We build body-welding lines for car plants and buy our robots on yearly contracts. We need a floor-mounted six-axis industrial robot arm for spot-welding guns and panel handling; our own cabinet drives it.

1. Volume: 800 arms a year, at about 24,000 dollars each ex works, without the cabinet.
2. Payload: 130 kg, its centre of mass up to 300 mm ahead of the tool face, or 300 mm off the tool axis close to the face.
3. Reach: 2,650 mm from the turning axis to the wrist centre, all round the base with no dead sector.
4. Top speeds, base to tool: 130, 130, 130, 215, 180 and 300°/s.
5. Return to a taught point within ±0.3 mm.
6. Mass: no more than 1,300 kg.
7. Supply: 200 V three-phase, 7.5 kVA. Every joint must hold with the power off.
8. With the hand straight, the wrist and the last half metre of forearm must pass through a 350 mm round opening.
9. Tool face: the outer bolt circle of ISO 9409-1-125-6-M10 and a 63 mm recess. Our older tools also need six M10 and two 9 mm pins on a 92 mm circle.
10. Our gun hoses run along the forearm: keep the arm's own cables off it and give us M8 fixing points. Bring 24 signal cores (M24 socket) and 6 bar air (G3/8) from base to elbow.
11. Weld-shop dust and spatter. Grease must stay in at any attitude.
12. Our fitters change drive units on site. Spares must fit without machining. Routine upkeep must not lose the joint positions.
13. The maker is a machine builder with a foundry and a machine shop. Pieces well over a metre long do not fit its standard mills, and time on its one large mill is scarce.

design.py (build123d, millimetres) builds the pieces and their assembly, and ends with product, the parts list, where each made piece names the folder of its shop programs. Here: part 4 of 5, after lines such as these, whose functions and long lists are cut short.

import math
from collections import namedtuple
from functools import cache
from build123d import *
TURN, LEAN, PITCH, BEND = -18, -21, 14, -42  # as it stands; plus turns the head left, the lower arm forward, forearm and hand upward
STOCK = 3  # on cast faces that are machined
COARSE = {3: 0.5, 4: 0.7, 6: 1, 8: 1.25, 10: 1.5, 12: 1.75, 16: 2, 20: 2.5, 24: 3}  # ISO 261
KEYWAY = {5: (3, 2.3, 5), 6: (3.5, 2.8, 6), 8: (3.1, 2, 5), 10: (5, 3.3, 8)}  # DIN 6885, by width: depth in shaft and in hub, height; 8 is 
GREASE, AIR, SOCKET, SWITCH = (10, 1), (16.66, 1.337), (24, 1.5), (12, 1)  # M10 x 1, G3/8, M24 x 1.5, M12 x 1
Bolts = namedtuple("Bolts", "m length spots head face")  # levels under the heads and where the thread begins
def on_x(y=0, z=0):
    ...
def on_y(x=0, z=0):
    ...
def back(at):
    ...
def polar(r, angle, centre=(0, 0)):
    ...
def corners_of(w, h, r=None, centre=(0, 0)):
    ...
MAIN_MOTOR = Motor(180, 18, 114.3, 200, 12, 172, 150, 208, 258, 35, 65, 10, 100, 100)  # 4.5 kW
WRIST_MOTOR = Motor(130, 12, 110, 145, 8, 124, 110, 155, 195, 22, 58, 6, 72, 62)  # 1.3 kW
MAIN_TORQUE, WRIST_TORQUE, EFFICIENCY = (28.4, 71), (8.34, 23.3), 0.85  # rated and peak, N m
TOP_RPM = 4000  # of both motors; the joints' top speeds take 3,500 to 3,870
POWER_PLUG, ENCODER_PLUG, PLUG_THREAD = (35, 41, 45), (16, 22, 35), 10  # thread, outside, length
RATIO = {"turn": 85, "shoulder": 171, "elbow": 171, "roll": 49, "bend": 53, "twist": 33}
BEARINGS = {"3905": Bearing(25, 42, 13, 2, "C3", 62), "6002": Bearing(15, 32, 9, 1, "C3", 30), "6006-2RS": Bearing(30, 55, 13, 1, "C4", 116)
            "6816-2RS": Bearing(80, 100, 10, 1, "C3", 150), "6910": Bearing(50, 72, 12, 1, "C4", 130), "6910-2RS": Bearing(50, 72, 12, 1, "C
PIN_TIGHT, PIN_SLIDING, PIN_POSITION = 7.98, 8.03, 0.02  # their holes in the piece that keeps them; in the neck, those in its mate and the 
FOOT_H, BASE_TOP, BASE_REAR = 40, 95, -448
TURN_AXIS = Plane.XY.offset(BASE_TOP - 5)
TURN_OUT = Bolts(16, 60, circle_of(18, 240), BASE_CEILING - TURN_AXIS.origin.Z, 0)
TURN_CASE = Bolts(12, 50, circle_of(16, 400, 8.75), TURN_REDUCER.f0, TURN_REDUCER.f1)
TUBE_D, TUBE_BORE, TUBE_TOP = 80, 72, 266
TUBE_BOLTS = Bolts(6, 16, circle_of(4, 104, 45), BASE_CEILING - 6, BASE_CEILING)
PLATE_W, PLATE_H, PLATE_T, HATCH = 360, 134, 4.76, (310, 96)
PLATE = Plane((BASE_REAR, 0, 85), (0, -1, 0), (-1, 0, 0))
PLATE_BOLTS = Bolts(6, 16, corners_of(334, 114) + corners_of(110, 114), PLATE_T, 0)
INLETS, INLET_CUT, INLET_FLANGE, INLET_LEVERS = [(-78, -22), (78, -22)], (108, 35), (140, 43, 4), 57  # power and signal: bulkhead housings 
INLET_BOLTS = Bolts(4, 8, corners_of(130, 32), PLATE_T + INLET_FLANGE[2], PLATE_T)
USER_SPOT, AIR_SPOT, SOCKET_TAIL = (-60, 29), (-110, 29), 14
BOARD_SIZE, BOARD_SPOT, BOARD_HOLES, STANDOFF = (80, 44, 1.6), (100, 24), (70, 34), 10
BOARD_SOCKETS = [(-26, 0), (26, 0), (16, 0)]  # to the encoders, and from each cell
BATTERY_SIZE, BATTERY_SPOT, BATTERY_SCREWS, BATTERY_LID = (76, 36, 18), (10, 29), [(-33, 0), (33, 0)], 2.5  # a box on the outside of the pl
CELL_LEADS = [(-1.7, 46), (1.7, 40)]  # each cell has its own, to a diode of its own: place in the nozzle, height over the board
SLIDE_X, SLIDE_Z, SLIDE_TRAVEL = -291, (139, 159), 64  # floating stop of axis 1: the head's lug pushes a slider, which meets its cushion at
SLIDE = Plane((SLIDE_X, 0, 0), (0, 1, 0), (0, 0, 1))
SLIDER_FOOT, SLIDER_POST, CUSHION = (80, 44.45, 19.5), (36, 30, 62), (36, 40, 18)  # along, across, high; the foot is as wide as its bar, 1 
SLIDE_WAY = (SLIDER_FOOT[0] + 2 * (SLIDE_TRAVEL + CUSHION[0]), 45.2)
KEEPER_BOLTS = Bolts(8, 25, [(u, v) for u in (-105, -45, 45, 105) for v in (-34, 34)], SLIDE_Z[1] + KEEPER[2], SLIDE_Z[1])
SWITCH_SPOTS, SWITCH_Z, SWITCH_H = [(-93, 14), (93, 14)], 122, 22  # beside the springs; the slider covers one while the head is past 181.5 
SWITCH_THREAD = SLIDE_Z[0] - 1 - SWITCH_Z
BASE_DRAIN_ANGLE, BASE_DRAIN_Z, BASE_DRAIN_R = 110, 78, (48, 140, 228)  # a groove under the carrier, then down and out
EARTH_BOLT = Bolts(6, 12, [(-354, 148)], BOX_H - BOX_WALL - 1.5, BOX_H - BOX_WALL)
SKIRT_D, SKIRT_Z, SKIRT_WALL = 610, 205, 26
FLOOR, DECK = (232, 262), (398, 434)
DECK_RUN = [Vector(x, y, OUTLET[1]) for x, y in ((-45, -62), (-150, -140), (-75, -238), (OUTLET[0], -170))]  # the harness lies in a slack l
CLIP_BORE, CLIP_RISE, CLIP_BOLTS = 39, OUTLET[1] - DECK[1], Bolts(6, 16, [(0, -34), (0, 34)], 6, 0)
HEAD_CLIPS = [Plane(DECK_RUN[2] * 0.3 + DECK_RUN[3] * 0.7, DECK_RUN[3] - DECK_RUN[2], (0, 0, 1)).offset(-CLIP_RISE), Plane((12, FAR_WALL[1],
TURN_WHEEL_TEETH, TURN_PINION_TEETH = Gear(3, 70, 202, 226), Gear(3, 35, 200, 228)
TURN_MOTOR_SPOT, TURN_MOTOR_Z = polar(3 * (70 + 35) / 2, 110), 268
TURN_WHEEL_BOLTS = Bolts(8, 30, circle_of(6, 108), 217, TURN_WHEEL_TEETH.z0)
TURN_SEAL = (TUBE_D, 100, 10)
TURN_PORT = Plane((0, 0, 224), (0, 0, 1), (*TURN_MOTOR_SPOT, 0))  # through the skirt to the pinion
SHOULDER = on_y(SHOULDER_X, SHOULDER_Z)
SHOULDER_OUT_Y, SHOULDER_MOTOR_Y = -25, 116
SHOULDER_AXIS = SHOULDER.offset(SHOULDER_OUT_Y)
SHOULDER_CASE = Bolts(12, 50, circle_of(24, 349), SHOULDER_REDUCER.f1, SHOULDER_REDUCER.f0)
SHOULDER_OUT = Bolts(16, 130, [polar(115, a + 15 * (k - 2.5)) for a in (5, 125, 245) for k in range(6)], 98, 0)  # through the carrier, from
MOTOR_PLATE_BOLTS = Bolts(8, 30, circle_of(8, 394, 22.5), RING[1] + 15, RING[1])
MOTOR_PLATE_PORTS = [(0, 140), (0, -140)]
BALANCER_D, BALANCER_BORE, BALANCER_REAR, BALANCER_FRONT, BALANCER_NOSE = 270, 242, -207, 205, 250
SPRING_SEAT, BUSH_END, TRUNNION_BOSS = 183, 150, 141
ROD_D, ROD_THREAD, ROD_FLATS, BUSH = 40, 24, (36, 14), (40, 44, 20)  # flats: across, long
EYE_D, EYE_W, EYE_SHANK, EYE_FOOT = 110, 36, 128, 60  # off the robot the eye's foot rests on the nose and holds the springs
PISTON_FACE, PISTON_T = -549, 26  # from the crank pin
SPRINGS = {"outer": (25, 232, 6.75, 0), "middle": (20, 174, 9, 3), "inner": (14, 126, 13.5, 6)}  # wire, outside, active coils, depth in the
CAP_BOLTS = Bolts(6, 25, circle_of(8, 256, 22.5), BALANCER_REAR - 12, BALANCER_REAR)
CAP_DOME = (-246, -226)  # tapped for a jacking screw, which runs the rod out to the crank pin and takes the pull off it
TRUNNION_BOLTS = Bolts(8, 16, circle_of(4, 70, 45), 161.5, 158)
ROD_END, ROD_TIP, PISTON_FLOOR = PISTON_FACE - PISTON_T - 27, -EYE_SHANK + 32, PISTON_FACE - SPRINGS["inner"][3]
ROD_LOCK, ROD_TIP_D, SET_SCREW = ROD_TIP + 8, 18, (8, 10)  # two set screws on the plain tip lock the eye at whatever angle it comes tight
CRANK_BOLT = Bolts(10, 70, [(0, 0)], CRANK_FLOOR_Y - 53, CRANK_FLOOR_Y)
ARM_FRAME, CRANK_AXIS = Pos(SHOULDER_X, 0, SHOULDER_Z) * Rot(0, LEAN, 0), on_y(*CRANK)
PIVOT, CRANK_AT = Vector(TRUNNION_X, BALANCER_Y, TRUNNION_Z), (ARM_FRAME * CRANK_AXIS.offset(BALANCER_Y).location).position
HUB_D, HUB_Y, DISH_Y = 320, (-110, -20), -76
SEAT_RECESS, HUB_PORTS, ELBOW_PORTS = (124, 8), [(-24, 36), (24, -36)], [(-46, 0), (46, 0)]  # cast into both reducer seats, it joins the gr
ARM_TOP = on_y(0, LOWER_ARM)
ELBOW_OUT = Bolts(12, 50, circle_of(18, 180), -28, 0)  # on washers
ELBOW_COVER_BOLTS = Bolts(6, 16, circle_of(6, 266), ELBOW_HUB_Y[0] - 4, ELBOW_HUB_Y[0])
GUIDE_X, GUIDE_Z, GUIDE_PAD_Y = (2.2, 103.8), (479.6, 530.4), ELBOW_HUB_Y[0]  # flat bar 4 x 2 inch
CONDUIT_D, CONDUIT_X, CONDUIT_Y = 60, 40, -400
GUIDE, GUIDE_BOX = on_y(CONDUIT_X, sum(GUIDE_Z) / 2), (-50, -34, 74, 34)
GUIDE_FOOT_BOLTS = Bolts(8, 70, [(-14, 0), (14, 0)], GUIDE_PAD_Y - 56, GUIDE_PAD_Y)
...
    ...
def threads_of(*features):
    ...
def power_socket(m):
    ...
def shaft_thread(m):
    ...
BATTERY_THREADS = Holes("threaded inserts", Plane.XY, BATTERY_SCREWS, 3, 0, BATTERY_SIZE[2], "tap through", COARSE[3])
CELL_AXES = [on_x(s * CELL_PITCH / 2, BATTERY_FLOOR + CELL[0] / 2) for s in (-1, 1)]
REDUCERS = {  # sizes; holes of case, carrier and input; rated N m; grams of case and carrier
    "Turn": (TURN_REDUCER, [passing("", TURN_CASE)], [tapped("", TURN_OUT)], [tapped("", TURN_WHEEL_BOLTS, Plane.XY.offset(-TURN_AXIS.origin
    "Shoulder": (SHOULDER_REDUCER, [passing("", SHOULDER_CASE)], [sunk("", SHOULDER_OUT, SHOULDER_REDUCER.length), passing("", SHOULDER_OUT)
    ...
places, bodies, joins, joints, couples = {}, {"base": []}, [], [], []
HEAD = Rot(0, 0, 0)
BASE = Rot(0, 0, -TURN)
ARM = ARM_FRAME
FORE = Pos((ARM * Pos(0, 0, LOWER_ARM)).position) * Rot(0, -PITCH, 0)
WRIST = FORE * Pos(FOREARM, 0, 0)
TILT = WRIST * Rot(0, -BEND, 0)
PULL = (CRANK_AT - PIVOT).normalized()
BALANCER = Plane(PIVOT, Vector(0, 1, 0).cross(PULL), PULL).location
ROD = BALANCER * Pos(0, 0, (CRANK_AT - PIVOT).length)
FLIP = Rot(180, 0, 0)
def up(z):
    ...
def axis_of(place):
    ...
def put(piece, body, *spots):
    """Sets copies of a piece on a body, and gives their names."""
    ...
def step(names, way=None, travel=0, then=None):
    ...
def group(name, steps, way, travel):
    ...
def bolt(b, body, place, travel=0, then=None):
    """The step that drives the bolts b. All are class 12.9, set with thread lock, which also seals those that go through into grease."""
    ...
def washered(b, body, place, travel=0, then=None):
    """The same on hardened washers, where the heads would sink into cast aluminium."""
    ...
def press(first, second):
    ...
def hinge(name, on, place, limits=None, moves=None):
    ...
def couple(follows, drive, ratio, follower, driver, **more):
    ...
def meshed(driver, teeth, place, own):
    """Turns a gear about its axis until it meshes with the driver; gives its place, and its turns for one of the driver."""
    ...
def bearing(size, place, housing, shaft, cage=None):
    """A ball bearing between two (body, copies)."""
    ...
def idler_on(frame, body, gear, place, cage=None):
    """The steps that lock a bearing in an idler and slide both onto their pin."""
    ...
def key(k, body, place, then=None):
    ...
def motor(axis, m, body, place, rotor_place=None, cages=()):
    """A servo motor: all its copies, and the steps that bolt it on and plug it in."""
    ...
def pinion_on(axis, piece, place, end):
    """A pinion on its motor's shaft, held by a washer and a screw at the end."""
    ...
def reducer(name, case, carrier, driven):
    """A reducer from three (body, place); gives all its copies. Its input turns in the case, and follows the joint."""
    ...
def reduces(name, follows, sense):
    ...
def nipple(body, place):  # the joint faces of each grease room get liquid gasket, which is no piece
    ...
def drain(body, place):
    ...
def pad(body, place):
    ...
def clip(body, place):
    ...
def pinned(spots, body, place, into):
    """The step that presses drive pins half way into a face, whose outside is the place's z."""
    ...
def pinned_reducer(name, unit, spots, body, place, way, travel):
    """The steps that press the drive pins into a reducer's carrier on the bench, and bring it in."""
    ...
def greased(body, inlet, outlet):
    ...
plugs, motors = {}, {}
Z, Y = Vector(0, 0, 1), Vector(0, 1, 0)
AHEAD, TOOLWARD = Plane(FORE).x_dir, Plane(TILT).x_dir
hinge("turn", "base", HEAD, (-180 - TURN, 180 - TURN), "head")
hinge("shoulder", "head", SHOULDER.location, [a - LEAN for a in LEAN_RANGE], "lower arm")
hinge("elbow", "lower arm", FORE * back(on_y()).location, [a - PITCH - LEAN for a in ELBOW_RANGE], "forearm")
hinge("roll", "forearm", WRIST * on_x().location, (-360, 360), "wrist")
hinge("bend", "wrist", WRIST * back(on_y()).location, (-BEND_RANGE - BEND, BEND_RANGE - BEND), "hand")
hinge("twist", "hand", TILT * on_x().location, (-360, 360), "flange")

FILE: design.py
def build_base():
    """Head, reducer 1 and base are bolted together upside down; then come motor 1 and the connector plate."""
    axis, plate = TURN_AXIS.location, BASE * PLATE.location
    base, head, wheel = put("Base", "base", BASE), put("Turning head", "head", HEAD), put("Turn wheel", "turn wheel", HEAD)
    seal = put("Guard tube seal", "head", up(FLOOR[0] + TURN_SEAL[2]) * FLIP)
    press(seal, head)
    unit = reducer("Turn", ("head", axis), ("base", BASE * axis), ("turn wheel", axis))
    hinge("turn wheel", "head", axis)
    reduces("Turn", "turn wheel", -1)
    stand = TURN_MOTOR.location
    shaft, ratio = meshed(HEAD, TURN_WHEEL_TEETH.teeth, Pos(*TURN_MOTOR_SPOT), TURN_PINION_TEETH.teeth)
    drive, fastening = motor("turn", MAIN_MOTOR, "head", stand, shaft * up(TURN_MOTOR_Z))
    pinion, keyed = pinion_on("turn", "Turn pinion", shaft, shaft * up(TURN_PINION_TEETH.z0) * FLIP)
    couple("turn motor", "turn wheel", ratio, pinion, wheel)
    outside, out = plate * up(PLATE_T), axis_of(plate)
    box = outside * Pos(*BATTERY_SPOT)
    battery = [step(put("Backup cell", "base", *(box * at.location for at in CELL_AXES)), out, 20), step(put("Battery lid", "base", box * up(BATTERY_SIZE[2])), out, 10),
               bolt(Bolts(3, 8, BATTERY_SCREWS, BATTERY_SIZE[2] + BATTERY_LID, BATTERY_SIZE[2]), "base", box)]
    fittings = [step(put("Connector plate", "base", plate)),
                step(put("User socket", "base", outside * Pos(*USER_SPOT)) + put("Air fitting", "base", outside * Pos(*AIR_SPOT)), out, 20),
                step(put("Standoff", "base", *(plate * Pos(*spot, -STANDOFF) for spot in STANDOFF_SPOTS)), -out, 10), bolt(Bolts(3, 8, STANDOFF_SPOTS, PLATE_T, 0), "base", plate),
                step(put("Battery box", "base", box), out, 15), bolt(Bolts(3, 10, BATTERY_SCREWS, -PLATE_T, 0), "base", box),
                step(put("Cable inlet", "base", *(outside * Pos(*spot) for spot in INLETS)), out, 20), *(bolt(INLET_BOLTS, "base", plate * Pos(*spot)) for spot in INLETS),
                step(put("Backup board", "base", BOARD), -out, 10), bolt(Bolts(3, 6, corners_of(*BOARD_HOLES), BOARD_SIZE[2], 0), "base", BOARD)]
    way = BASE * SLIDE.location
    joints.append({"name": "turn stop", "type": "slide", "on": "base", "moves": "turn stop", "at": list((way * up(SLIDE_Z[0])).position), "axis": list(Plane(way).x_dir), "range": [-SLIDE_TRAVEL, SLIDE_TRAVEL]})
    cushions = put("Stop cushion", "base", *(way * Pos(s * (SLIDE_WAY[0] - CUSHION[0]) / 2, 0, SLIDE_Z[0]) * Rot(0, 0, 90 - 90 * s) for s in (-1, 1)))
    joins.extend([cushion, *base, "glue"] for cushion in cushions)
    rod, springs = put("Stop rod", "base", way * up(SLIDE_Z[0]) * SLIDER_ENDS[0].location), put("Stop spring", "base", *STOP_SPRINGS)
    press(cushions, rod)
    stop = [step(put("Stop slider", "turn stop", way * up(SLIDE_Z[0]))), step(rod, Plane(way).x_dir, 190),
            *(step([name], axis_of(seat), 140) for spring, cushion, seat in zip(springs, cushions, STOP_SPRINGS) for name in (spring, cushion))]
    foot = [step(base), *group("stop", stop, Z, 25),
            step(put("Stop keeper", "base", way * up(SLIDE_Z[1])), Z, 50), bolt(KEEPER_BOLTS, "base", way), step(put("Overrun switch", "base", *SWITCHES), -Z, 150),
            step(put("Earth lug", "base", EARTH_AT), -Z, 150), bolt(EARTH_BOLT, "base", BASE, 150), *(s for at in BASE_CLIPS for s in clip("base", BASE * at.location)), drain("base", BASE * BASE_DRAIN.location * up(BASE_DRAIN_R[2]))]
    tube, bushes = put("Guard tube", "base", BASE), put("Cable bush", "base", up(TUBE_TOP), up(TUBE_BOLTS.head) * FLIP)
    press(bushes, tube)
    return [step(head), nipple("head", TURN_PORT.location * up(SKIRT_D / 2)), step(seal, -Z, 90),
            *group("reducer 1", [step(unit), step(wheel, Z, 10), bolt(TURN_WHEEL_BOLTS, "turn wheel", HEAD)], -Z, 90), bolt(TURN_CASE, "head", axis),
            *group("foot", foot, -Z, 80), bolt(TURN_OUT, "base", BASE * axis), *group("guard tube", [step(tube), step(bushes[:1], Z, 105), step(bushes[1:], -Z, 105)], -Z, 275), bolt(TUBE_BOLTS, "base", BASE),
            *group("motor 1", [step(drive), *keyed], Z, 700), *fastening, *(s for at in HEAD_CLIPS for s in clip("head", at.location)), *group("connector plate", fittings, out, 40), bolt(PLATE_BOLTS, "base", plate), *battery]


def build_shoulder():
    axis, far = SHOULDER_AXIS.location, SHOULDER.location
    unit = reducer("Shoulder", ("head", axis), ("lower arm", ARM * ARM_SHOULDER.location), ("shoulder motor", axis))
    drive, fastening = motor("shoulder", MAIN_MOTOR, "head", far * up(SHOULDER_MOTOR_Y) * Rot(0, 0, 180), far * up(SHOULDER_MOTOR_Y))
    reduces("Shoulder", "shoulder motor", 1)
    arm = [step(put("Lower arm", "lower arm", ARM)), *(drain("lower arm", ARM * on_y().location * Pos(*spot, DISH_Y) * FLIP) for spot in HUB_PORTS), *(s for at in ELBOW_PADS for s in pad("lower arm", ARM * at.location))]
    return [*(s for at in STOP_SEATS for s in pad("head", at.location)), step(unit, Y, 130), bolt(SHOULDER_CASE, "head", axis),
            {"group": "lower arm", "steps": arm}, step(["@lower arm"], -Y, 5.5, (300, 0, 500)), bolt(SHOULDER_OUT, "lower arm", ARM * ARM_SHOULDER.location, 150),
            step(put("Motor plate", "head", far), Y, 30), bolt(MOTOR_PLATE_BOLTS, "head", far), *greased("head", *(far * Pos(*spot, SHOULDER_MOTOR_Y) for spot in MOTOR_PLATE_PORTS)), step(drive, Y, 80), *fastening]


def build_balancer():
    """A press drives the piston in until the eye can be tightened and locked; let go, the eye rests on the nose, and the cap goes on unloaded.
    On the robot an M24 jacking screw in the cap runs the eye out to the crank pin, and a plug then takes its place. The pin is chilled, and drawn home by a stud."""
    housing, eye, pin = put("Balancer housing", "balancer", BALANCER), put("Rod eye", "balancer rod", ROD), put("Crank pin", "lower arm", ARM * CRANK_AXIS.location)
    seats = [BALANCER * p for p in (up(BALANCER_NOSE - 20) * FLIP, up(BUSH_END), *(at.location * up(TRUNNION_BOSS) * FLIP for at in BALANCER_SIDES))]
    bushes = put("Balancer bush", "balancer", *seats)
    press(bushes, housing)
    rollers = put("Eye bearing outer ring", "balancer rod", ROD * on_y().location) + put("Eye bearing inner ring", "lower arm", ROD * on_y().location)
    press(rollers[:1], eye)
    press(pin, ["Lower arm-1"])
    locks = [step(put("Set screw", "balancer rod", ROD * at.location * up(ROD_TIP_D / 2 + SET_SCREW[1])), at.z_dir, 12) for at in EYE_LOCKS]
    hinge("balancer", "head", BALANCER * on_y().location)
    joints.append({"name": "balancer rod", "type": "slide", "on": "balancer", "moves": "balancer rod", "at": list(PIVOT), "axis": list(PULL)})
    piston = ROD * up(PISTON_FACE - PISTON_T) * FLIP
    springs = [put(f"{which.title()} spring", "balancer", ROD * up(PISTON_FACE - sizes[3]))[0] for which, sizes in SPRINGS.items()]  # the middle one is wound left-handed
    plunger = [step(put("Balancer rod", "balancer rod", ROD)), step(put("Piston", "balancer rod", ROD), -PULL, 60), step(put("Piston nut", "balancer rod", piston), -PULL, 30)]
    steps = [step(housing), *(step([name], -axis_of(seat), 45) for name, seat in zip(bushes, seats)), step(springs, -PULL, 400),
             *group("plunger", plunger, -PULL, 580), *group("rod eye", [step(eye), step(rollers, -Y, 45), nipple("balancer rod", ROD * EYE_PORT.location * up(EYE_D / 2))], PULL, 55), *locks,
             step(put("Balancer cap", "balancer", BALANCER), -PULL, 20), bolt(CAP_BOLTS, "balancer", BALANCER), step(put("Jacking plug", "balancer", BALANCER * up(CAP_DOME[0]) * FLIP), -PULL, 16)]
    pivots = [s for at in TRUNNIONS for s in (step(put("Trunnion", "head", at.location), at.z_dir, 50), bolt(TRUNNION_BOLTS, "head", at.location))]
    return [*group("balancer", steps, -PULL, 600), *pivots, step(pin, -Y, 112, (400, 0, 0)), bolt(CRANK_BOLT, "lower arm", ARM * CRANK_AXIS.location, 135, (400, 0, 0))]

def build_upper_arm():
    """Forearm and gear case are joined on the bench and closed by the elbow housing; the wrist slides in from the front, and all is bolted to the lower arm."""
    line, apex, cross, bend, hand = FORE * on_x().location, WRIST * Pos(CROSS_X, 0, 0) * back(on_x()).location, WRIST * CROSS.location, WRIST * on_y().location, TILT * on_x().location
    pin_at, large, small = WRIST * on_y(CROSS_X / 2).location * up(IDLER_Y), LARGE_MITRE.teeth, SMALL_MITRE.teeth
    housing, case, forearm = put("Elbow housing", "forearm", FORE), put("Gear case", "forearm", FORE), put("Forearm", "forearm", FORE)
    body, tilt, cover, pin = put("Wrist body", "wrist", WRIST), put("Tilt housing", "hand", TILT), put("Gear cover", "wrist", WRIST), put("Idler pin", "wrist", pin_at)
    press(pin, body)

    # twist: middle tube, mitres, cross sleeve, idler, sleeve on the bend axis, mitres, reducer
    t_cross, k_cross = meshed(apex, large, cross, large)
    t_idler, k_idler = meshed(t_cross, WRIST_Z, pin_at * FLIP, IDLER_Z)
    t_sleeve, k_sleeve = meshed(t_idler, IDLER_Z, bend, WRIST_Z)
    t_input, k_input = meshed(t_sleeve, large, hand, large)
    tube, stub = put("Twist tube", "twist tube", line), put("Twist input shaft", "twist input", t_input)
    m_tube, m_cross, m_sleeve, m_input = (put("Large mitre gear", on, at) for on, at in (("twist tube", apex), ("twist cross sleeve", t_cross), ("twist sleeve", t_sleeve), ("twist input", t_input)))
    g_cross, g_idler, g_sleeve = put("Gear sleeve", "twist cross sleeve", t_cross), put("Idler gear", "twist idler", t_idler), put("Gear sleeve", "twist sleeve", t_sleeve)
    for gear, shaft in ((m_tube, tube), (m_cross, g_cross), (m_sleeve, g_sleeve), (m_input, stub)):
        press(gear, shaft)
    hinge("twist input", "hand", hand)
    reduces("Twist", "twist input", -1)
    hinge("twist sleeve", "hand", bend)
    couple("twist sleeve", "twist input", 1 / k_input, m_sleeve, m_input)
    # Behind the bend axis each gear turns by the sum of bend and twist, in one bearing. Two hinges in a row, with the cage between them, add the shares up
    share, drive = ("bend", -1), "twist sleeve"
    for name, at, ratio, follower, driver in (("twist idler", t_idler, 1 / k_sleeve, g_idler, g_sleeve), ("twist cross sleeve", cross, 1 / k_idler, g_cross, g_idler), ("twist tube", apex, 1 / k_cross, m_tube, m_cross)):
        hinge(f"{name} cage", "wrist", at)
        hinge(name, f"{name} cage", at)
        couple(f"{name} cage", share[0], share[1] * ratio, follower, driver)
        couple(name, drive, ratio, follower, driver)
        share, drive = (f"{name} cage", 1), name

    # bend: inner shaft, mitres, cross shaft, idler, shaft through the hand, reducer
    b_cross, j_cross = meshed(apex, small, cross, small)
    b_idler, j_idler = meshed(b_cross, WRIST_Z, pin_at, IDLER_Z)
    b_input, j_input = meshed(b_idler, IDLER_Z, bend, WRIST_Z)
    shaft, cross_shaft, input_shaft = put("Bend shaft", "bend shaft", line), put("Cross shaft", "bend cross shaft", b_cross), put("Bend input shaft", "bend input", b_input)
    n_shaft, n_cross = put("Small mitre gear", "bend shaft", apex), put("Cross mitre gear", "bend cross shaft", b_cross)
    h_cross, h_idler, h_input = put("Bend gear", "bend cross shaft", b_cross), put("Idler gear", "bend idler", b_idler), put("Bend gear", "bend input", b_input)
    for gear, carrier in ((n_shaft, shaft), (n_cross, cross_shaft), (h_cross, cross_shaft), (h_input, input_shaft)):
        press(gear, carrier)
    hinge("bend input", "wrist", bend)
    reduces("Bend", "bend input", 1)
    for name, at, drive, ratio, follower, driver in (("bend idler", pin_at, "bend input", j_input, h_idler, h_input), ("bend cross shaft", cross, "bend idler", j_idler, h_cross, h_idler), ("bend shaft", apex, "bend cross shaft", j_cross, n_shaft, n_cross)):
        hinge(name, "wrist", at)
        couple(name, drive, 1 / ratio, follower, driver)

    twist_axis, bend_axis, roll_axis = TILT * TWIST_AXIS.location, WRIST * BEND_AXIS.location, FORE * ROLL_AXIS.location
    twist_unit = reducer("Twist", ("hand", twist_axis), ("flange", twist_axis), ("twist input", t_input * up(TWIST_FACE) * FLIP))
    bend_unit = reducer("Bend", ("wrist", bend_axis), ("hand", TILT * BEND_AXIS.location), ("bend input", b_input * up(BEND_AXIS.origin.Y) * FLIP))
    roll_unit = reducer("Roll", ("forearm", roll_axis), ("wrist", roll_axis), ("roll tube", roll_axis))
    flange, cap = put("Tool flange", "flange", hand), put("Sealing cap", "flange", hand * up(TWIST_FACE + 20))
    press(cap, flange)
    support = put("Support trunnion", "wrist", bend)
    press(support, body)
    hand_seal, needles = put("Hand seal", "hand", bend * up(TILT_HALF) * FLIP), put("Needle bearing", "twist tube", apex * up(NEEDLE_AT))
    press(hand_seal, tilt)
    press(needles, tube)
    hand_steps = [
        step(tilt),
        *group("twist input", [step(stub), *(key(k, "twist input", t_input) for k in TWIST_INPUT_KEYS),
                               *group("input mitre", [step(m_input), step(bearing("6910-2RS", hand * up(MITRE_SEAT), ("hand", tilt), ("twist input", m_input)), TOOLWARD, 35)], -TOOLWARD, 35)], TOOLWARD, 140),
        step(bearing("6816-2RS", bend * up(SUPPORT_BEARING), ("hand", tilt), ("wrist", [])), Y, 22), step(hand_seal, Y, 12),
        *pinned_reducer("reducer 6", twist_unit, TWIST_PINS, "flange", twist_axis, TOOLWARD, 40), bolt(TWIST_CASE, "hand", twist_axis), step(flange, TOOLWARD, 15), bolt(TWIST_OUT, "flange", twist_axis), step(cap, TOOLWARD, 30),
        *greased("hand", *(TILT * at.location * up(TILT_PORT_FLOOR) for at in TILT_PORTS)), nipple("hand", TILT * HUB_PORT.location * up(TILT_PORT_FLOOR))]
    long_shafts = [
        step(tube), step(needles, AHEAD, 65), key(TWIST_TUBE_KEYS[1], "twist tube", line),
        *group("tube mitre", [step(m_tube), step(bearing("6910-2RS", apex * up(MITRE_SEAT), ("wrist", body), ("twist tube", m_tube), "twist tube cage"), -AHEAD, 35)], AHEAD, 35),
        step(shaft, -AHEAD, 900), step(bearing("4202-2RS", apex * up(MOUTH_BEARING), ("twist tube", m_tube), ("bend shaft", shaft)), AHEAD, 40), key(BEND_SHAFT_KEYS[1], "bend shaft", line, AHEAD * 30), step(n_shaft, AHEAD, 25)]
    cross_shafts = [
        step(g_cross), key(LARGE_KEY, "twist cross sleeve", t_cross),
        *group("cross mitre", [step(m_cross), step(bearing("6910", cross * up(MITRE_SEAT), ("wrist", body), ("twist cross sleeve", m_cross), "twist cross sleeve cage"), Y, 35)], -Y, 35),
        *group("cross shaft", [step(cross_shaft), key(CROSS_KEYS[0], "bend cross shaft", b_cross), step(n_cross, -Y, 90), step(bearing("6201", cross * up(FOOT_BEARING), ("wrist", []), ("bend cross shaft", cross_shaft)), -Y, 15)], -Y, 95),
        step(bearing("6002", cross * up(SLEEVE_BEARING), ("twist cross sleeve", []), ("bend cross shaft", cross_shaft)), Y, 40), key(CROSS_KEYS[1], "bend cross shaft", b_cross)]
    cartridge = [  # pressed together on the bench, with the mitre backed
        step(m_sleeve), step(bearing("6910", bend * up(MITRE_SEAT), ("wrist", support), ("twist sleeve", m_sleeve)), Y, 35), step(support, Y, 35),
        *group("twist sleeve", [step(g_sleeve), key(LARGE_KEY, "twist sleeve", t_sleeve)], Y, 30)]
    neck, dowel = WRIST * on_x().location, put("Dowel 6x20", "wrist", *(bend * Pos(*spot, FAR_CHEEK[1] - 11) for spot in COVER_DOWELS))
    press(dowel, body)
    roll_flange = put("Roll flange", "wrist", neck)
    fork_steps = [step(body), step(dowel, Y, 15), *group("cross shafts", cross_shafts, Y, 130), *group("long shafts", long_shafts, -AHEAD, 60), pinned(NECK_PINS, "wrist", neck * up(NECK_X) * FLIP, body),
                  step(roll_flange, -AHEAD, 950), bolt(NECK_BOLTS, "wrist", neck), drain("wrist", neck * ROLL_DRAIN.location * up(ROLL_DRAIN_FLOOR)),
                  key(TWIST_TUBE_KEYS[0], "twist tube", line), key(BEND_SHAFT_KEYS[0], "bend shaft", line)]
    roll_steps = pinned_reducer("reducer 4", roll_unit, ROLL_PINS, "wrist", roll_axis, AHEAD, 50)
    wrist_steps = [  # once the empty fork is bolted to the roll reducer
        *group("hand", hand_steps, TOOLWARD, 200), *pinned_reducer("reducer 5", bend_unit, BEND_PINS, "hand", TILT * BEND_AXIS.location, -Y, 40),
        bolt(BEND_CASE, "wrist", bend_axis), bolt(BEND_OUT, "hand", TILT * BEND_AXIS.location), *group("support", cartridge, Y, 60),
        *group("idlers", [step(pin), *idler_on("wrist", "twist idler", g_idler, pin_at * FLIP, "twist idler cage"), *idler_on("wrist", "bend idler", h_idler, pin_at)], Y, 60),
        step(h_cross, Y, 35), step(bearing("6002", cross * up(COVER_BEARING), ("wrist", []), ("bend cross shaft", cross_shaft)), Y, 15),
        *group("bend input", [step(input_shaft), step(bearing("6002", bend * up(SLEEVE_BEARING), ("twist sleeve", []), ("bend input", input_shaft)), Y, 40), *(key(k, "bend input", b_input) for k in BEND_INPUT_KEYS),
                              step(h_input, Y, 35), step(bearing("6002", bend * up(COVER_BEARING), ("wrist", []), ("bend input", input_shaft)), Y, 15)], Y, 210),
        step(cover, Y, 55), bolt(COVER_BOLTS, "wrist", bend), *greased("wrist", bend * Pos(*COVER_PORT, COVER_Y), cross * up(NEAR_CHEEK[0]) * FLIP),
        step(put("Drum cover", "wrist", bend_axis), -Y, 30), bolt(DRUM_BOLTS, "wrist", bend_axis), drain("wrist", bend_axis * Pos(*DRUM_DRAIN, DRUM_TOP))]

    # gear case: a wheel on each long shaft, and a motor for each wheel
    roll_tube = put("Roll tube", "roll tube", line)
    wheels = {axis: put(f"{axis.title()} wheel", on, line) for axis, on in (("roll", "roll tube"), ("twist", "twist tube"), ("bend", "bend shaft"))}
    roll_seal, case_seal = (put("Roll tube seal", "forearm", at) for at in (line * up(ROLL_WALL[1] - ROLL_SEAL[2]), line * up(NOSE_X[0]) * FLIP))
    press(wheels["roll"], roll_tube)
    press(roll_seal, forearm)
    press(case_seal, case)
    hinge("roll tube", "forearm", line)
    reduces("Roll", "roll tube", -1)
    stud_at = FORE * on_x(*idler_spot()).location * up(ROLL_IDLER_X)
    r_idler, ratio = meshed(line, WHEEL_Z, stud_at, IDLER_Z)
    stud, idler = put("Idler stud", "forearm", stud_at), put("Idler gear", "roll idler", r_idler)
    press(stud, case)
    hinge("roll idler", "forearm", stud_at)
    couple("roll idler", "roll tube", ratio, idler, wheels["roll"])
    wrist_motors = []
    for axis, piece, turned, driver, drives in (("roll", "End pinion", True, (r_idler, IDLER_Z, idler), ["roll idler"]), ("bend", "End pinion", False, (line, WHEEL_Z, wheels["bend"]), ["roll", "bend shaft"]),
                                                ("twist", "Middle pinion", False, (line, WHEEL_Z, wheels["twist"]), ["roll", "twist tube cage", "twist tube"])):
        at, ratio = meshed(*driver[:2], FORE * on_x(*MOTOR_SPOTS[axis]).location, PINION_Z)
        cages = [f"{axis} motor cage {k + 1}" for k in range(len(drives) - 1)]  # as above, hinges in a row add up the shares of roll and bend
        unit, fastening = motor(axis, WRIST_MOTOR, "forearm", FORE * WRIST_MOTORS[axis].location * Rot(0, 0, 180 * (axis == "roll")), at * up(WALL_X[0]) * FLIP, cages)
        pinion, keyed = pinion_on(axis, piece, at * up(PINION_X) * (FLIP if turned else Pos()), at * up(PINION_X + PINION_HALF))
        for follows, drive in zip([*cages, f"{axis} motor"], drives):
            couple(follows, drive, -ratio if drive.startswith("roll") else ratio, pinion, driver[2])
        wrist_motors += [*group(f"{axis} motor", [step(unit), *keyed], -AHEAD, 110), *fastening]
    dowels = put("Dowel 10x24", "forearm", *(line * Pos(*spot, 152) for spot in CASE_DOWELS))
    press(dowels, case)
    elbow_axis, stand, sockets = FORE * ELBOW_AXIS.location, FORE * ELBOW_MOTOR.location, FORE * BRACKET_FACE.location
    elbow_unit = reducer("Elbow", ("forearm", elbow_axis), ("lower arm", ARM * ARM_ELBOW.location), ("elbow motor", elbow_axis))
    drive, fastening = motor("elbow", MAIN_MOTOR, "forearm", stand * Rot(0, 0, 180), stand)
    reduces("Elbow", "elbow motor", 1)
    by_lobe = TOP_EARS[0][:2]  # this screw comes in from above
    bend_wheel = [step(wheels["bend"]), *(step(bearing("6006-2RS", line * up(x), ("forearm", housing), ("bend shaft", wheels["bend"])), -AHEAD, 30) for x in BEND_BEARINGS_X[::-1])]
    steps = [
        step(case), step(forearm, AHEAD, 15), *washered(FOREARM_BOLTS, "forearm", line), nipple("forearm", FORE * ROLL_PORT.location * up(ROLL_PORT_TOP)),
        *group("roll tube", [step(roll_tube), step(bearing("6910-2RS", line * up(NOSE_X[0]), ("forearm", case), ("roll tube", roll_tube)), -AHEAD, 200)], -AHEAD, 820),
        step(case_seal, -AHEAD, 260), key(ROLL_TUBE_KEYS[0], "roll tube", line), step(wheels["roll"], -AHEAD, 100),  # the tube is backed at its front end while the wheel is pressed on
        *group("idler stud", [step(stud), *idler_on("forearm", "roll idler", idler, stud_at)], -AHEAD, 90),
        *group("twist wheel", [step(wheels["twist"]), step(bearing("6910-2RS", line * up(TWIST_BEARINGS_X[0]), ("bend shaft", []), ("twist tube", wheels["twist"])), -AHEAD, 15),
                               step(bearing("6910-2RS", line * up(TWIST_BEARINGS_X[1]), ("roll tube", wheels["roll"]), ("twist tube", wheels["twist"])), AHEAD, 15)], -AHEAD, 70),
        step(roll_seal, AHEAD, 90), key(ROLL_TUBE_KEYS[1], "roll tube", line, AHEAD * 40), *roll_steps, bolt(ROLL_CASE, "forearm", roll_axis),
        step(dowels, -AHEAD, 20), *group("housing", [step(housing), *group("bend wheel", bend_wheel, AHEAD, 35)], -AHEAD, 40),
        *washered(CASE_BOLTS._replace(spots=[s for s in CASE_BOLTS.spots if s != by_lobe]), "forearm", line), *washered(CASE_BOLTS._replace(spots=[by_lobe]), "forearm", line, 60, axis_of(FORE) * 120),
        *(nipple("forearm", FORE * at.location) for at in INLET_PLANES), drain("forearm", line * Pos(*CASE_OUTLET, WALL_X[0]) * FLIP), step(put("Relief valve", "forearm", line * Pos(*CASE_VENT, WALL_X[0]) * FLIP), -AHEAD, 12),
        *group("fork", fork_steps, AHEAD, 900), bolt(ROLL_OUT, "wrist", roll_axis, 360), *wrist_steps,
        step(elbow_unit, -Y, 45), bolt(ELBOW_CASE, "forearm", elbow_axis), drain("forearm", stand * Pos(*ELBOW_DRAIN)), step(drive, Y, 80), *fastening, *wrist_motors, *clip("forearm", FORE * ELBOW_CLIP.location),
        step(put("Socket bracket", "forearm", FORE), -AHEAD, 10), bolt(BRACKET_BOLTS, "forearm", line),
        step(put("User socket", "forearm", sockets * Pos(*BRACKET_SPOTS[0]) * FLIP) + put("Air fitting", "forearm", sockets * Pos(*BRACKET_SPOTS[1]) * FLIP), Y, 20)]
    top, hub = ARM * ARM_TOP.location, ARM * ARM_ELBOW.location
    return [*group("upper arm", steps, Y, 110), *washered(ELBOW_OUT, "lower arm", hub), *greased("lower arm", *(hub * Pos(*spot, ELBOW_OUT.head - STOCK) * FLIP for spot in ELBOW_PORTS)),
            step(put("Elbow cover", "lower arm", top), -Y, 15), bolt(ELBOW_COVER_BOLTS, "lower arm", top)]


def build_conduit():
    guide = ARM * GUIDE.location
    ends = [s for body, at in FITTINGS for s in (step(put("Conduit elbow", body, at), -Y, 10), bolt(FITTING_BOLTS, body, at))]
    shells = put("Guide liner", "lower arm", *(ARM * Pos(CONDUIT_X, CONDUIT_Y, sum(GUIDE_Z) / 2) * Rot(0, 0, turn) for turn in (0, 180)))
    return [*ends, step(put("Guide foot", "lower arm", ARM), -Y, 10), bolt(GUIDE_FOOT_BOLTS, "lower arm", guide), *(step([shell], -Y, 40) for shell in shells),  # harness and conduit go in between the shells, but have no step
            step(put("Guide cap", "lower arm", ARM), -Y, 40), step(put("Conduit guard", "lower arm", ARM), -Y, 180), bolt(GUIDE_BOLTS, "lower arm", guide)]


BOARD = BASE * PLATE.location * Pos(*BOARD_SPOT, -STANDOFF) * FLIP
SWITCHES = [BASE * SLIDE.location * Pos(*spot, SWITCH_Z) * FLIP for spot in SWITCH_SPOTS]
STOP_SPRINGS = [BASE * SLIDE.location * up(SLIDE_Z[0]) * seat.at.location * up(seat.floor) for seat in SLIDER_SEATS[::-1]]
EARTH_AT = BASE * Pos(*EARTH_BOLT.spots[0], EARTH_BOLT.face) * FLIP
FITTINGS = [("head", OUTLET_PLANE.location), ("forearm", FORE * SPOUT_PLANE.location)]
order = [*build_base(), *build_shoulder(), *build_balancer(), *build_upper_arm(), *build_conduit()]


# ================================================================ cables
Way = namedtuple("Way", "body point heading")
BEND_RADIUS = 3.2  # in diameters
PIN_X, TUNNEL_Z, LANE = BASE_REAR - PLATE_T + SOCKET_TAIL, 20, 14
# The conduit is 1,580 long between its nuts, and the leads in it are cut to suit. Its two bows hold the slack that shoulder and elbow ask for.
# It slides in its guide and is free elsewhere, though these points and headings ride on the lower arm
LOWER_BOW = [((4, -425, 97), (0.2, -0.31, 1)), ((22, -418, 254), (-0.01, 0.38, 1))]
UPPER_BOW = [((22, -388, 630), (-0.41, 0.31, 1)), ((-25, -348, 701), (-1.04, 0.97, 1)), ((-88, -299, 770), (-0.67, 0.42, 1)), ((-123, -280, 860), (-0.18, 0.03, 1)),
             ((-120, -293, 960), (0.26, -0.29, 1)), ((-84, -319, 1030), (0.85, -0.46, 1)), ((-5, -341, 1103), (0.99, -0.1, 1))]
CONDUIT_RUN = [*LOWER_BOW, *(((CONDUIT_X, CONDUIT_Y, z), (0, 0, 1)) for z in (GUIDE_Z[0] - 30, GUIDE_Z[1] + 10)), *UPPER_BOW]


def local(frame, *points):
    return [(frame * Pos(*p)).position for p in points]


def bent(body, corners, radius):
    """The way along a chain of straights with rounded corners."""
    ways = [Way(body, corners[0], (corners[1] - corners[0]).normalized())]
    for a, b, c in zip(corners, corners[1:], corners[2:]):
        u, v = (b - a).normalized(), (c - b).normalized()
        leg = radius * math.tan(math.radians(u.get_angle(v)) / 2)
        ways += [Way(body, b - u * leg, u), Way(body, b + v * leg, v)]
    return ways + [Way(body, corners[-1], ways[-1].heading)]


def beside(ways, across, above):
    """The way of one cable of a bundle."""
    side, out = Z.cross(ways[0].heading) * across + Z * above, []
    for before, way in zip([ways[0], *ways], ways):
        side -= (before.heading + way.heading) * (side.dot(way.heading) / (1 + before.heading.dot(way.heading)))
        out.append(way._replace(point=way.point + side))
    return out


def cable(d, ways, finish="black rubber"):
    apart = [way for before, way in zip([None, *ways], ways) if not before or (way.point - before.point).length > 1]
    return {"d": d, "finish": finish, "through": [[way.body, list(way.point), list(way.heading)] for way in apart]}


def lay_cables():
    """From the connector plate up through axis 1, over the head's deck, along the lower arm in the conduit, and out of the gear case's spout to the clip between the wrist motors."""
    rise = FITTING_FLANGE[1] + FITTING_R
    lower, upper = (local(at, (0, 0, rise), (FITTING_R + FITTING_NUT - 2, 0, rise)) for _, at in FITTINGS)

    def riser(base_clip, spot, radius):
        """Between the clips in the base and on the head each bundle is free to twist, over 0.8 m or more, though its points ride on one body or the other"""
        x, y, z = base_clip.from_local_coords((0, 0, CLIP_RISE))
        return bent("base", local(BASE, (x - 12, y, z), (x + 32, y, z), (x + 85, spot[1], TUNNEL_Z), (*spot, TUNNEL_Z), (*spot, 90)), radius)
    far, near = riser(BASE_CLIPS[0], (0, -11), FITTING_R), riser(BASE_CLIPS[1], (5, 15), 61)
    mouths, wall_clip = [Vector(r[-1].point.X, r[-1].point.Y, TUBE_TOP) for r in (far, near)], HEAD_CLIPS[1].location * up(CLIP_RISE)
    deck = bent("head", [mouths[0], mouths[0] + Z * 32, Vector(-10, -55, 365), *DECK_RUN, *lower], FITTING_R)
    near += bent("head", [mouths[1], mouths[1] + Z * 32, *local(HEAD, (50, 66, 372), (50, 66, 470)), *local(wall_clip, (-50, 0, 0), (12, 0, 0))], 61)
    arm = [Way("lower arm", *local(ARM, p), local(Rot(0, LEAN, 0), d)[0].normalized()) for p, d in CONDUIT_RUN]
    held = ELBOW_CLIP.from_local_coords((0, 0, CLIP_RISE))
    spout = bent("forearm", [*upper[::-1], *local(FORE, (SPOUT[0], -165, SPOUT[1]), (162, -126, 185), (held.X, -76, held.Z), (held.X, held.Y + 10, held.Z))], FITTING_R)
    out = [cable(CONDUIT_D, [deck[-1], *arm, spout[0]])]

    def pin(inlet, u, v):
        return Vector(PIN_X, -inlet[0] - u, PLATE.origin.Z + inlet[1] + v)

    def lead(d, start, lane, trunk, frame, corners, end, finish="black rubber"):
        middle, r = beside(trunk, *lane), BEND_RADIUS * d
        fan = bent("base", [*local(BASE, start, start + Vector(40, 0, 0)), middle[0].point - middle[0].heading * 50, middle[0].point], r)
        tail = bent(middle[-1].body, [middle[-1].point, middle[-1].point + middle[-1].heading * (r + 2), *local(frame, *corners), *local(end, (0, 0, r + 5), (0, 0, 0))], r)
        out.append(cable(d, fan + middle + tail, finish))
    power, signal = ({axis: pair[k] * up(plug[2]) for axis, pair in plugs.items()} for k, plug in enumerate((POWER_PLUG, ENCODER_PLUG)))
    user, air = (FORE * BRACKET_FACE.location * Pos(*spot, SOCKET_TAIL) for spot in BRACKET_SPOTS)
    long = far + deck + arm + spout
    lead(17, pin(INLETS[0], -34, 0), (0, 9), near, HEAD, [(3, 205, 668)], power["turn"])
    lead(17, pin(INLETS[0], -12, 0), (0, -9), near, HEAD, [(55, 355, 668)], power["shoulder"])
    lead(17, pin(INLETS[0], 44, 0), (0, 0), long, FORE, [(-150, 156, 243), (-150, 176, 80)], power["elbow"])
    lead(9, pin(INLETS[0], 6, 8), polar(LANE, 348), long, FORE, [(-29.8, 130, 228)], power["roll"])
    lead(9, pin(INLETS[0], 10, -10), polar(LANE, 302), long, FORE, [(20, 130, 258), (-29.8, 108, 250)], power["bend"])
    lead(9, pin(INLETS[0], 26, -10), polar(LANE, 256), long, FORE, [(95, 131, 150), (99, 131, -98), (-29.8, 105, -88)], power["twist"])
    lead(6, pin(INLETS[1], -48, 4), (11, 3.2), near, HEAD, [(-54, 148, 640)], signal["turn"])
    lead(6, pin(INLETS[1], -48, -8), (11, -3.2), near, HEAD, [(60, 433.2, 625)], signal["shoulder"])
    lead(6, pin(INLETS[1], -30, -8), polar(LANE, 26), long, FORE, [(104, 120, 150), (109, 120, 0), (90, 247.2, 0)], signal["elbow"])
    lead(6, pin(INLETS[1], -15, -8), polar(LANE, 57), long, FORE, [(40, 126, 205), (-110.2, 208, 195)], signal["roll"])
    lead(6, pin(INLETS[1], 0, -8), polar(LANE, 88), long, FORE, [(30, 121, 240), (-110.2, 11, 226)], signal["bend"])
    lead(6, pin(INLETS[1], 15, -8), polar(LANE, 119), long, FORE, [(93, 120, 150), (92, 116, -92), (-45, 80, -92), (-110.2, 11, -110)], signal["twist"])
    lead(10, pin(USER_SPOT, 0, 0), polar(LANE, 160), long, FORE, [(107, 135, 150), (118, 140, 20), (110, 140, BRACKET_SPOTS[0][1] + 2)], user, "grey rubber")
    lead(10, pin(AIR_SPOT, 0, 0), polar(LANE, 209), long, FORE, [(119, 134, 160), (117, 110, 40), (116, 109, -60), (96, 125, BRACKET_SPOTS[1][1] + 2)], air, "blue plastic")

    for at, start in zip(SWITCHES, (pin(INLETS[1], 34, 4), pin(INLETS[1], -36, 13))):
        out.append(cable(4, bent("base", [*local(BASE, start, start + Vector(70, 0, 0)), *local(at, (0, 0, SWITCH_Z - start.Z), (0, 0, SWITCH_H))], 14)))
    backup = pin(INLETS[1], 48, 12)
    feed = local(BOARD, (*BOARD_SOCKETS[0], 40), (*BOARD_SOCKETS[0], BOARD_SIZE[2]))
    out.append(cable(3, bent("base", [*local(BASE, backup, backup + Vector(41, 0, 0)), *feed], 12)))
    for (u, height), socket in zip(CELL_LEADS, BOARD_SOCKETS[1:]):
        nozzle = local(BASE * PLATE.location * Pos(*BATTERY_SPOT), (u, 0, -2), (u, 0, -STANDOFF - height))
        out.append(cable(3, bent("base", [*nozzle, *local(BOARD, (*socket, height), (*socket, BOARD_SIZE[2]))], 12)))
    earth = pin(INLETS[0], -50, 10)
    out.append(cable(4, [Way("base", *local(BASE, earth), Plane(BASE).x_dir), Way("base", *local(EARTH_AT, (-18, 0, 3.5)), Plane(BASE).x_dir)], "green plastic"))
    return out


cables = lay_cables()

# ================================================================ pieces
GREY, BLUE, STEEL = "#aaa9b9 paint", "#12324e paint", "ground steel"
IRON, DUCTILE, A356, BAR_ALUMINIUM = "cast iron", "ductile iron", "aluminium A356", "aluminium 6061-T6"  # the foundry brings A356 to T6 before it is machined; that has no step
GEAR_STEEL, SHAFT_STEEL, PIN_STEEL, SHEET = "case-hardening steel 16MnCr5", "steel C45", "alloy steel 42CrMo4", "mild steel S235"

MADE = {  # material, finish, machined features
    "Base": (IRON, BLUE, BASE_JIG + BASE_UNDER + BASE_UPPER + BASE_STOP + BASE_HATCH),
    "Guard tube": (IRON, "cast iron", []),
    "Connector plate": (SHEET, BLUE, PLATE_HOLES),
    "Backup board": ("FR4", "green plastic", []),
    "Turning head": (DUCTILE, GREY, HEAD_JIG + HEAD_UNDER + HEAD_UPPER + HEAD_FAR + HEAD_NEAR + HEAD_LAST),
    "Motor plate": (IRON, GREY, MOTOR_PLATE_HOLES),
    "Balancer housing": (DUCTILE, GREY, BALANCER_MOUTH),
    "Balancer cap": (DUCTILE, GREY, BALANCER_CAP_HOLES),
    "Balancer rod": (PIN_STEEL, "bright steel", []),
    "Piston": (SHAFT_STEEL, "bright steel", []),
    "Rod eye": (DUCTILE, GREY, EYE_THREAD + EYE_JIG),
    "Outer spring": ("spring steel", "blackened steel", []),
    "Middle spring": ("spring steel", "blackened steel", []),
    "Inner spring": ("spring steel", "blackened steel", []),
    "Trunnion": (PIN_STEEL, GREY, []),
    "Crank pin": (GEAR_STEEL, STEEL, CRANK_PIN_HOLES),
    "Lower arm": (A356, GREY, ARM_JIG + ARM_HOLES),
    "Elbow cover": (A356, GREY, []),
    "Guide foot": (BAR_ALUMINIUM, "aluminium", GUIDE_FOOT_HOLES),
    "Guide cap": (BAR_ALUMINIUM, "aluminium", []),
    "Conduit guard": (SHEET, GREY, []),
    "Elbow housing": (A356, GREY, HOUSING_JIG + HOUSING_FRONT + HOUSING_NEAR + HOUSING_FAR + HOUSING_LAST),
    "Gear case": (A356, GREY, CASE_REAR + CASE_JIG),
    "Socket bracket": ("aluminium 5052-H32", GREY, BRACKET_HOLES),
    "Forearm": (A356, GREY, FOREARM_REAR + FOREARM_FRONT + FOREARM_JIG),
    **{name: (GEAR_STEEL, STEEL, []) for name in ("Turn wheel", "Turn pinion", "Roll wheel", "Twist wheel", "Bend wheel", "End pinion", "Middle pinion", "Idler gear", "Gear sleeve", "Bend gear")},
    **{name: (SHAFT_STEEL, "bright steel", []) for name in ("Idler pin", "Idler stud", "Support trunnion", "Roll tube", "Twist tube", "Twist input shaft")},
    **{name: (PIN_STEEL, "bright steel", []) for name in ("Bend shaft", "Cross shaft", "Bend input shaft")},
    "Roll flange": ("aluminium 7075-T6", GREY, ROLL_FLANGE_DRAIN),
    "Wrist body": (DUCTILE, GREY, BODY_FAR + BODY_NEAR + BODY_REAR),
    "Gear cover": (A356, GREY, COVER_OUTER),
    "Drum cover": (A356, GREY, DRUM_COVER_HOLES),
    "Tilt housing": (DUCTILE, GREY, TILT_FRONT + TILT_NEAR + TILT_GREASE[0] + TILT_GREASE[1]),
    "Tool flange": (SHAFT_STEEL, "blackened steel", []),
    "Stop slider": (SHAFT_STEEL, "blackened steel", []),
    "Stop keeper": (SHEET, BLUE, []),
    "Stop rod": (SHAFT_STEEL, "bright steel", []),
    "Stop spring": ("spring steel", "blackened steel", [])}
pieces = {name: {"folder": name.lower().replace(" ", "_"), "material": material, "finish": finish, **({"threads": threads_of(*features)} if features else {})} for name, (material, finish, features) in MADE.items()}
pieces["Balancer rod"]["threads"] = [thread(True, ROD_THREAD, COARSE[ROD_THREAD], *z) for z in ((ROD_END, ROD_END + 32), (ROD_TIP - 26, ROD_TIP))]


def buy(piece, name, material, finish, grams, threads=()):
    pieces[piece] = {"bought": name, "material": material, "finish": finish, "grams": round(grams, 1), **({"threads": list(threads)} if threads else {})}


def buy_motor(kind, m, rating, kg):
    name = f"AC servo motor 200 V {rating} and absolute encoder, rated at 1500 rpm, top speed {TOP_RPM} rpm"
    buy(f"{kind} frame", name, "aluminium", "black paint", 170 * kg, [thread(True, POWER_PLUG[0], 1.5, 0, PLUG_THREAD, at=power_socket(m))])
    buy(f"{kind} stator", name, "steel", "copper", 290 * kg)
    buy(f"{kind} rotor", name, "steel", "bright steel", 280 * kg, threads_of(shaft_thread(m)))
    buy(f"{kind} bearing", name, "bearing steel", STEEL, 9 * kg)
    buy(f"{kind} brake", name, "steel", "black paint", 215 * kg)
    buy(f"{kind} encoder", name, "aluminium", "black plastic", 400, [thread(True, ENCODER_PLUG[0], 1, m.encoder, m.encoder + PLUG_THREAD)])


buy_motor("Main motor", MAIN_MOTOR, "4.5 kW, 28.4 N m, with spring brake 43 N m", 27)
buy_motor("Wrist motor", WRIST_MOTOR, "1.3 kW, 8.34 N m, with spring brake 13 N m", 9.5)
for name, (r, in_case, in_carrier, in_input, rated, grams) in REDUCERS.items():
    unit = f"cycloidal reducer {r.flange} mm, {RATIO[name.lower()]} to 1, {rated} N m, with angular contact main bearings"
    buy(f"{name} reducer case", unit, "alloy steel", GREY, grams[0], threads_of(*in_case))
    buy(f"{name} reducer carrier", unit, "alloy steel", "grey steel", grams[1], threads_of(*in_carrier))
    buy(f"{name} reducer input", unit, "alloy steel", "bright steel", 0.006 * (r.sleeve**2 - r.bore**2) * (r.s1 - r.s0), threads_of(*in_input))
    buy(f"{name} reducer main bearing", unit, "bearing steel", STEEL, 0.02 * (r.barrel + r.ring) * r.ring**2)
    buy(f"{name} reducer seal", unit, "rubber", "black rubber", 0.3 * r.seal[0])
for size, b in BEARINGS.items():
    for part, share in (("outer ring", 0.5), ("inner ring", 0.33), ("balls", 0.17)):
        buy(f"Bearing {size} {part}", f"{'double row ' * (b.rows - 1)}{'angular contact' if size[0] == '3' else 'deep groove'} ball bearing {size}, {b.bore} x {b.outer} x {b.width}, clearance {b.clearance}", "bearing steel", STEEL, share * b.grams)
pieces.update({name: {"bought": "ISO4762 " + name.split()[1], "finish": "zinc steel"} for name in places if name.startswith("Screw")})
pieces.update({name: {"bought": "ISO2338 " + name.split()[1]} for name in places if name.startswith("Dowel")})
pieces.update({name: {"bought": "ISO7089 " + name.split()[1], "finish": "zinc steel"} for name in places if name.startswith("Washer")})
for name in [name for name in places if name.startswith("Key")]:
    width, length = map(int, name.split()[1].split("x"))
    buy(name, f"parallel key DIN6885 A {width} x {KEYWAY[width][2]} x {length}, steel C45", SHAFT_STEEL, "bright steel", 0.0074 * width * KEYWAY[width][2] * length)
pieces["Set screw"] = {"bought": "ISO4026 M{}x{}".format(*SET_SCREW), "finish": "blackened steel"}
buy("Drive pin", "hardened dowel pin ISO 8734 8 m6 x 20", "bearing steel", STEEL, 7.8)
buy("Circlip", "bore circlip DIN 472 42 x 1.75, groove 44.5 x 1.85", "spring steel", "blackened steel", 5.4)
buy("Large mitre gear", "case-hardened mitre gear, module 2, 32 teeth, face 10, bore 30 with keyway, faced, hub and bores ground to order", "alloy steel", STEEL, 440)
buy("Small mitre gear", "case-hardened mitre gear, module 2, 24 teeth, face 10, bore 15 with keyway, hub and bore ground to order", "alloy steel", STEEL, 135)
buy("Cross mitre gear", "case-hardened mitre gear, module 2, 24 teeth, face 10, bore 20 with keyway, hub and bore ground to order", "alloy steel", STEEL, 125)
buy("Shaft washer", "shaft end washer 8.4 x 42 x 3", "steel", "zinc steel", 31)
buy("Piston nut", "prevailing torque nut ISO 7042 M24, class 10", "steel", "zinc steel", 115, [thread(False, ROD_THREAD, COARSE[ROD_THREAD], 0, 21.5)])
buy("Balancer bush", "wrapped plain bush 40 x 44 x 20, steel with PTFE lining", "steel", "bronze", 40)
buy("Needle bearing", "drawn cup needle bearing HK1516-2RS, sealed, 15 x 21 x 16", "bearing steel", STEEL, 15)
for part, grams in (("outer", 490), ("inner", 270)):
    buy(f"Eye bearing {part} ring", "double row full complement cylindrical roller bearing SL04 5010-PP, sealed, with grease groove, 50 x 80 x 40", "bearing steel", STEEL, grams)
buy("Guard tube seal", "rotary shaft seal 80 x 100 x 10, type A, nbr", "rubber", "black rubber", 40)
buy("Roll tube seal", "rotary shaft seal 50 x 72 x 8, type A, nbr", "rubber", "black rubber", 24)
buy("Hand seal", "rotary shaft seal 80 x 100 x 7, type A, nbr", "rubber", "black rubber", 30)
STOP_PAD = "stop pad 48 x 36 x 18, polyurethane rubber 95 Shore A bonded to a steel plate"
buy("Stop plate", STOP_PAD, "steel", "zinc steel", 52)
buy("Stop pad", STOP_PAD, "rubber", "grey rubber", 27)
buy("Stop cushion", "hollow buffer block 36 x 40 x 18, polyurethane rubber 95 Shore A", "rubber", "grey rubber", 26)
buy("Cable bush", "flanged cable bush 66 x 72 x 100 with rounded mouth", "PA6", "black plastic", 78)
buy("Jacking plug", "screw plug DIN908 M24x1.5, steel, hexagon socket 12", SHEET, "zinc steel", 60, [thread(True, *SOCKET, -14, 0)])
buy("Sealing cap", "end cap VK 50 x 10, nbr on a steel cup", "rubber", "black rubber", 14)
buy("Harness clip", "hinged cable clip with rubber lining for a bundle of 38, two holes 6.6", "PA6", "black plastic", 28)
buy("Guide liner", "half shell of a sliding sleeve for corrugated conduit of 60 mm, with rounded mouths", "PA6", "black plastic", 24)
buy("Earth lug", "ring cable lug DIN 46234 6-6, tinned", "copper", "nickel", 3)
buy("Grease nipple", "straight hydraulic lubricator with cone head, M10 x 1", "zinc steel", "zinc steel", 6.1, [thread(True, *GREASE, -5.5, 0)])
buy("Drain plug", "screw plug DIN908 M10x1, steel, hexagon socket 5", SHEET, "zinc steel", 7.3, [thread(True, *GREASE, -8, 0)])
buy("Relief valve", "gearbox pressure relief vent M10 x 1, opens at 0.15 bar", "brass", "brass", 11, [thread(True, *GREASE, -8, 0)])
buy("Conduit elbow", "flanged 90 degree elbow for corrugated conduit of 60 mm", "PA6", "black plastic", 270)
buy("Cable inlet", "heavy-duty rectangular connector size 24B, bulkhead housing with six keyed modules and earth", "aluminium", "grey paint", 300)
buy("User socket", "circular bulkhead socket M24, 24 poles and earth", "aluminium", "nickel", 45, [thread(True, *SOCKET, -SOCKET_TAIL, 0)])
buy("Air fitting", "bulkhead air fitting G3/8 for hose 10", "brass", "nickel", 45, [thread(True, *AIR, -SOCKET_TAIL, 0)])
buy("Overrun switch", "inductive proximity switch M12, flush, 4 mm, 24 V, normally closed, with lock nut", "brass", "nickel", 30, [thread(True, *SWITCH, -SWITCH_THREAD, 0)])
buy("Power plug", "keyed motor plug M35, 46 A, three phases, earth and brake", "aluminium", "nickel", 110, [thread(False, POWER_PLUG[0], 1.5, 0, PLUG_THREAD)])
buy("Encoder plug", "keyed encoder plug M16, 8 poles", "aluminium", "nickel", 22, [thread(False, ENCODER_PLUG[0], 1, 0, PLUG_THREAD)])
buy("Standoff", "brass hexagon pillar 5.5 x 10, tapped M3 through", "brass", "brass", 1.8, [thread(False, 3, COARSE[3], 0, STANDOFF)])
BATTERY_BOX = "battery box for two AA cells, each with its own spring contacts and two-core lead; brass inserts and gasketed lid"
buy("Battery box", BATTERY_BOX, "ABS", "black plastic", 30, threads_of(BATTERY_THREADS))
buy("Battery lid", BATTERY_BOX, "ABS", "black plastic", 7)
buy("Backup cell", "lithium primary cell ER14505, size AA, 3.6 V, 2.4 Ah", "steel", "white plastic", 18)


PINNED = {"Roll flange": ROLL_FLANGE_FRONT, "Wrist body": BODY_REAR}


def pin_tolerances(features):
    return {"features": [{"at": list(f.at.from_local_coords((*spot, (f.mouth + f.floor) / 2))), "d": f.d, "size": "H7", "position": PIN_POSITION} for f in features if f.name == "drive pins" for spot in f.spots]}


def drive(axis, stage, torque, speed, limit, **more):
    """Torque at the joint: the motor's through the gearing, but no more than the reducer bears."""
    rated, peak = (round(min(t * stage * RATIO[axis] * EFFICIENCY, k * REDUCERS[axis.title()][4])) for t, k in zip(torque, (1, limit)))
    return {"joint": axis, "by": motors[axis], "rated": rated, "peak": peak, "speed": speed, "brake": True, **more}


def copies(name, piece):
    return [place * piece for place in places[name]]


if __name__ == "__main__":
    assembly = Compound(children=[
        *copies("Base", make_base()),  # Base
        *copies("Guard tube", make_guard_tube()),  # Guard tube
        *copies("Connector plate", make_connector_plate()),  # Connector plate
        *copies("Backup board", make_backup_board()),  # Backup board
        *copies("Turning head", make_turning_head()),  # Turning head
        *copies("Motor plate", make_motor_plate()),  # Motor plate
        *copies("Balancer housing", make_balancer_housing()),  # Balancer housing
        *copies("Balancer cap", make_balancer_cap()),  # Balancer cap
        *copies("Balancer rod", make_balancer_rod()),  # Balancer rod
        *copies("Piston", make_piston()),  # Piston
        *copies("Rod eye", make_rod_eye()),  # Rod eye
        *copies("Outer spring", make_outer_spring()),  # Outer spring
        *copies("Middle spring", make_middle_spring()),  # Middle spring
        *copies("Inner spring", make_inner_spring()),  # Inner spring
        *copies("Trunnion", make_trunnion()),  # Trunnion
        *copies("Crank pin", make_crank_pin()),  # Crank pin
        *copies("Lower arm", make_lower_arm()),  # Lower arm
        *copies("Elbow cover", make_elbow_cover()),  # Elbow cover
        *copies("Guide foot", make_guide_foot()),  # Guide foot
        *copies("Guide cap", make_guide_cap()),  # Guide cap
        *copies("Conduit guard", make_conduit_guard()),  # Conduit guard
        *copies("Elbow housing", make_elbow_housing()),  # Elbow housing
        *copies("Gear case", make_gear_case()),  # Gear case
        *copies("Socket bracket", make_socket_bracket()),  # Socket bracket
        *copies("Forearm", make_forearm()),  # Forearm
        *copies("Turn wheel", make_turn_wheel()),  # Turn wheel
        *copies("Turn pinion", make_turn_pinion()),  # Turn pinion
        *copies("Roll wheel", make_roll_wheel()),  # Roll wheel
        *copies("Twist wheel", make_twist_wheel()),  # Twist wheel
        *copies("Bend wheel", make_bend_wheel()),  # Bend wheel
        *copies("End pinion", make_end_pinion()),  # End pinion
        *copies("Middle pinion", make_middle_pinion()),  # Middle pinion
        *copies("Idler gear", make_idler_gear()),  # Idler gear
        *copies("Gear sleeve", make_gear_sleeve()),  # Gear sleeve
        *copies("Bend gear", make_bend_gear()),  # Bend gear
        *copies("Idler pin", make_idler_pin()),  # Idler pin
        *copies("Idler stud", make_idler_stud()),  # Idler stud
        *copies("Support trunnion", make_support_trunnion()),  # Support trunnion
        *copies("Roll tube", make_roll_tube()),  # Roll tube
        *copies("Twist tube", make_twist_tube()),  # Twist tube
        *copies("Bend shaft", make_bend_shaft()),  # Bend shaft
        *copies("Cross shaft", make_cross_shaft()),  # Cross shaft
        *copies("Bend input shaft", make_bend_input_shaft()),  # Bend input shaft
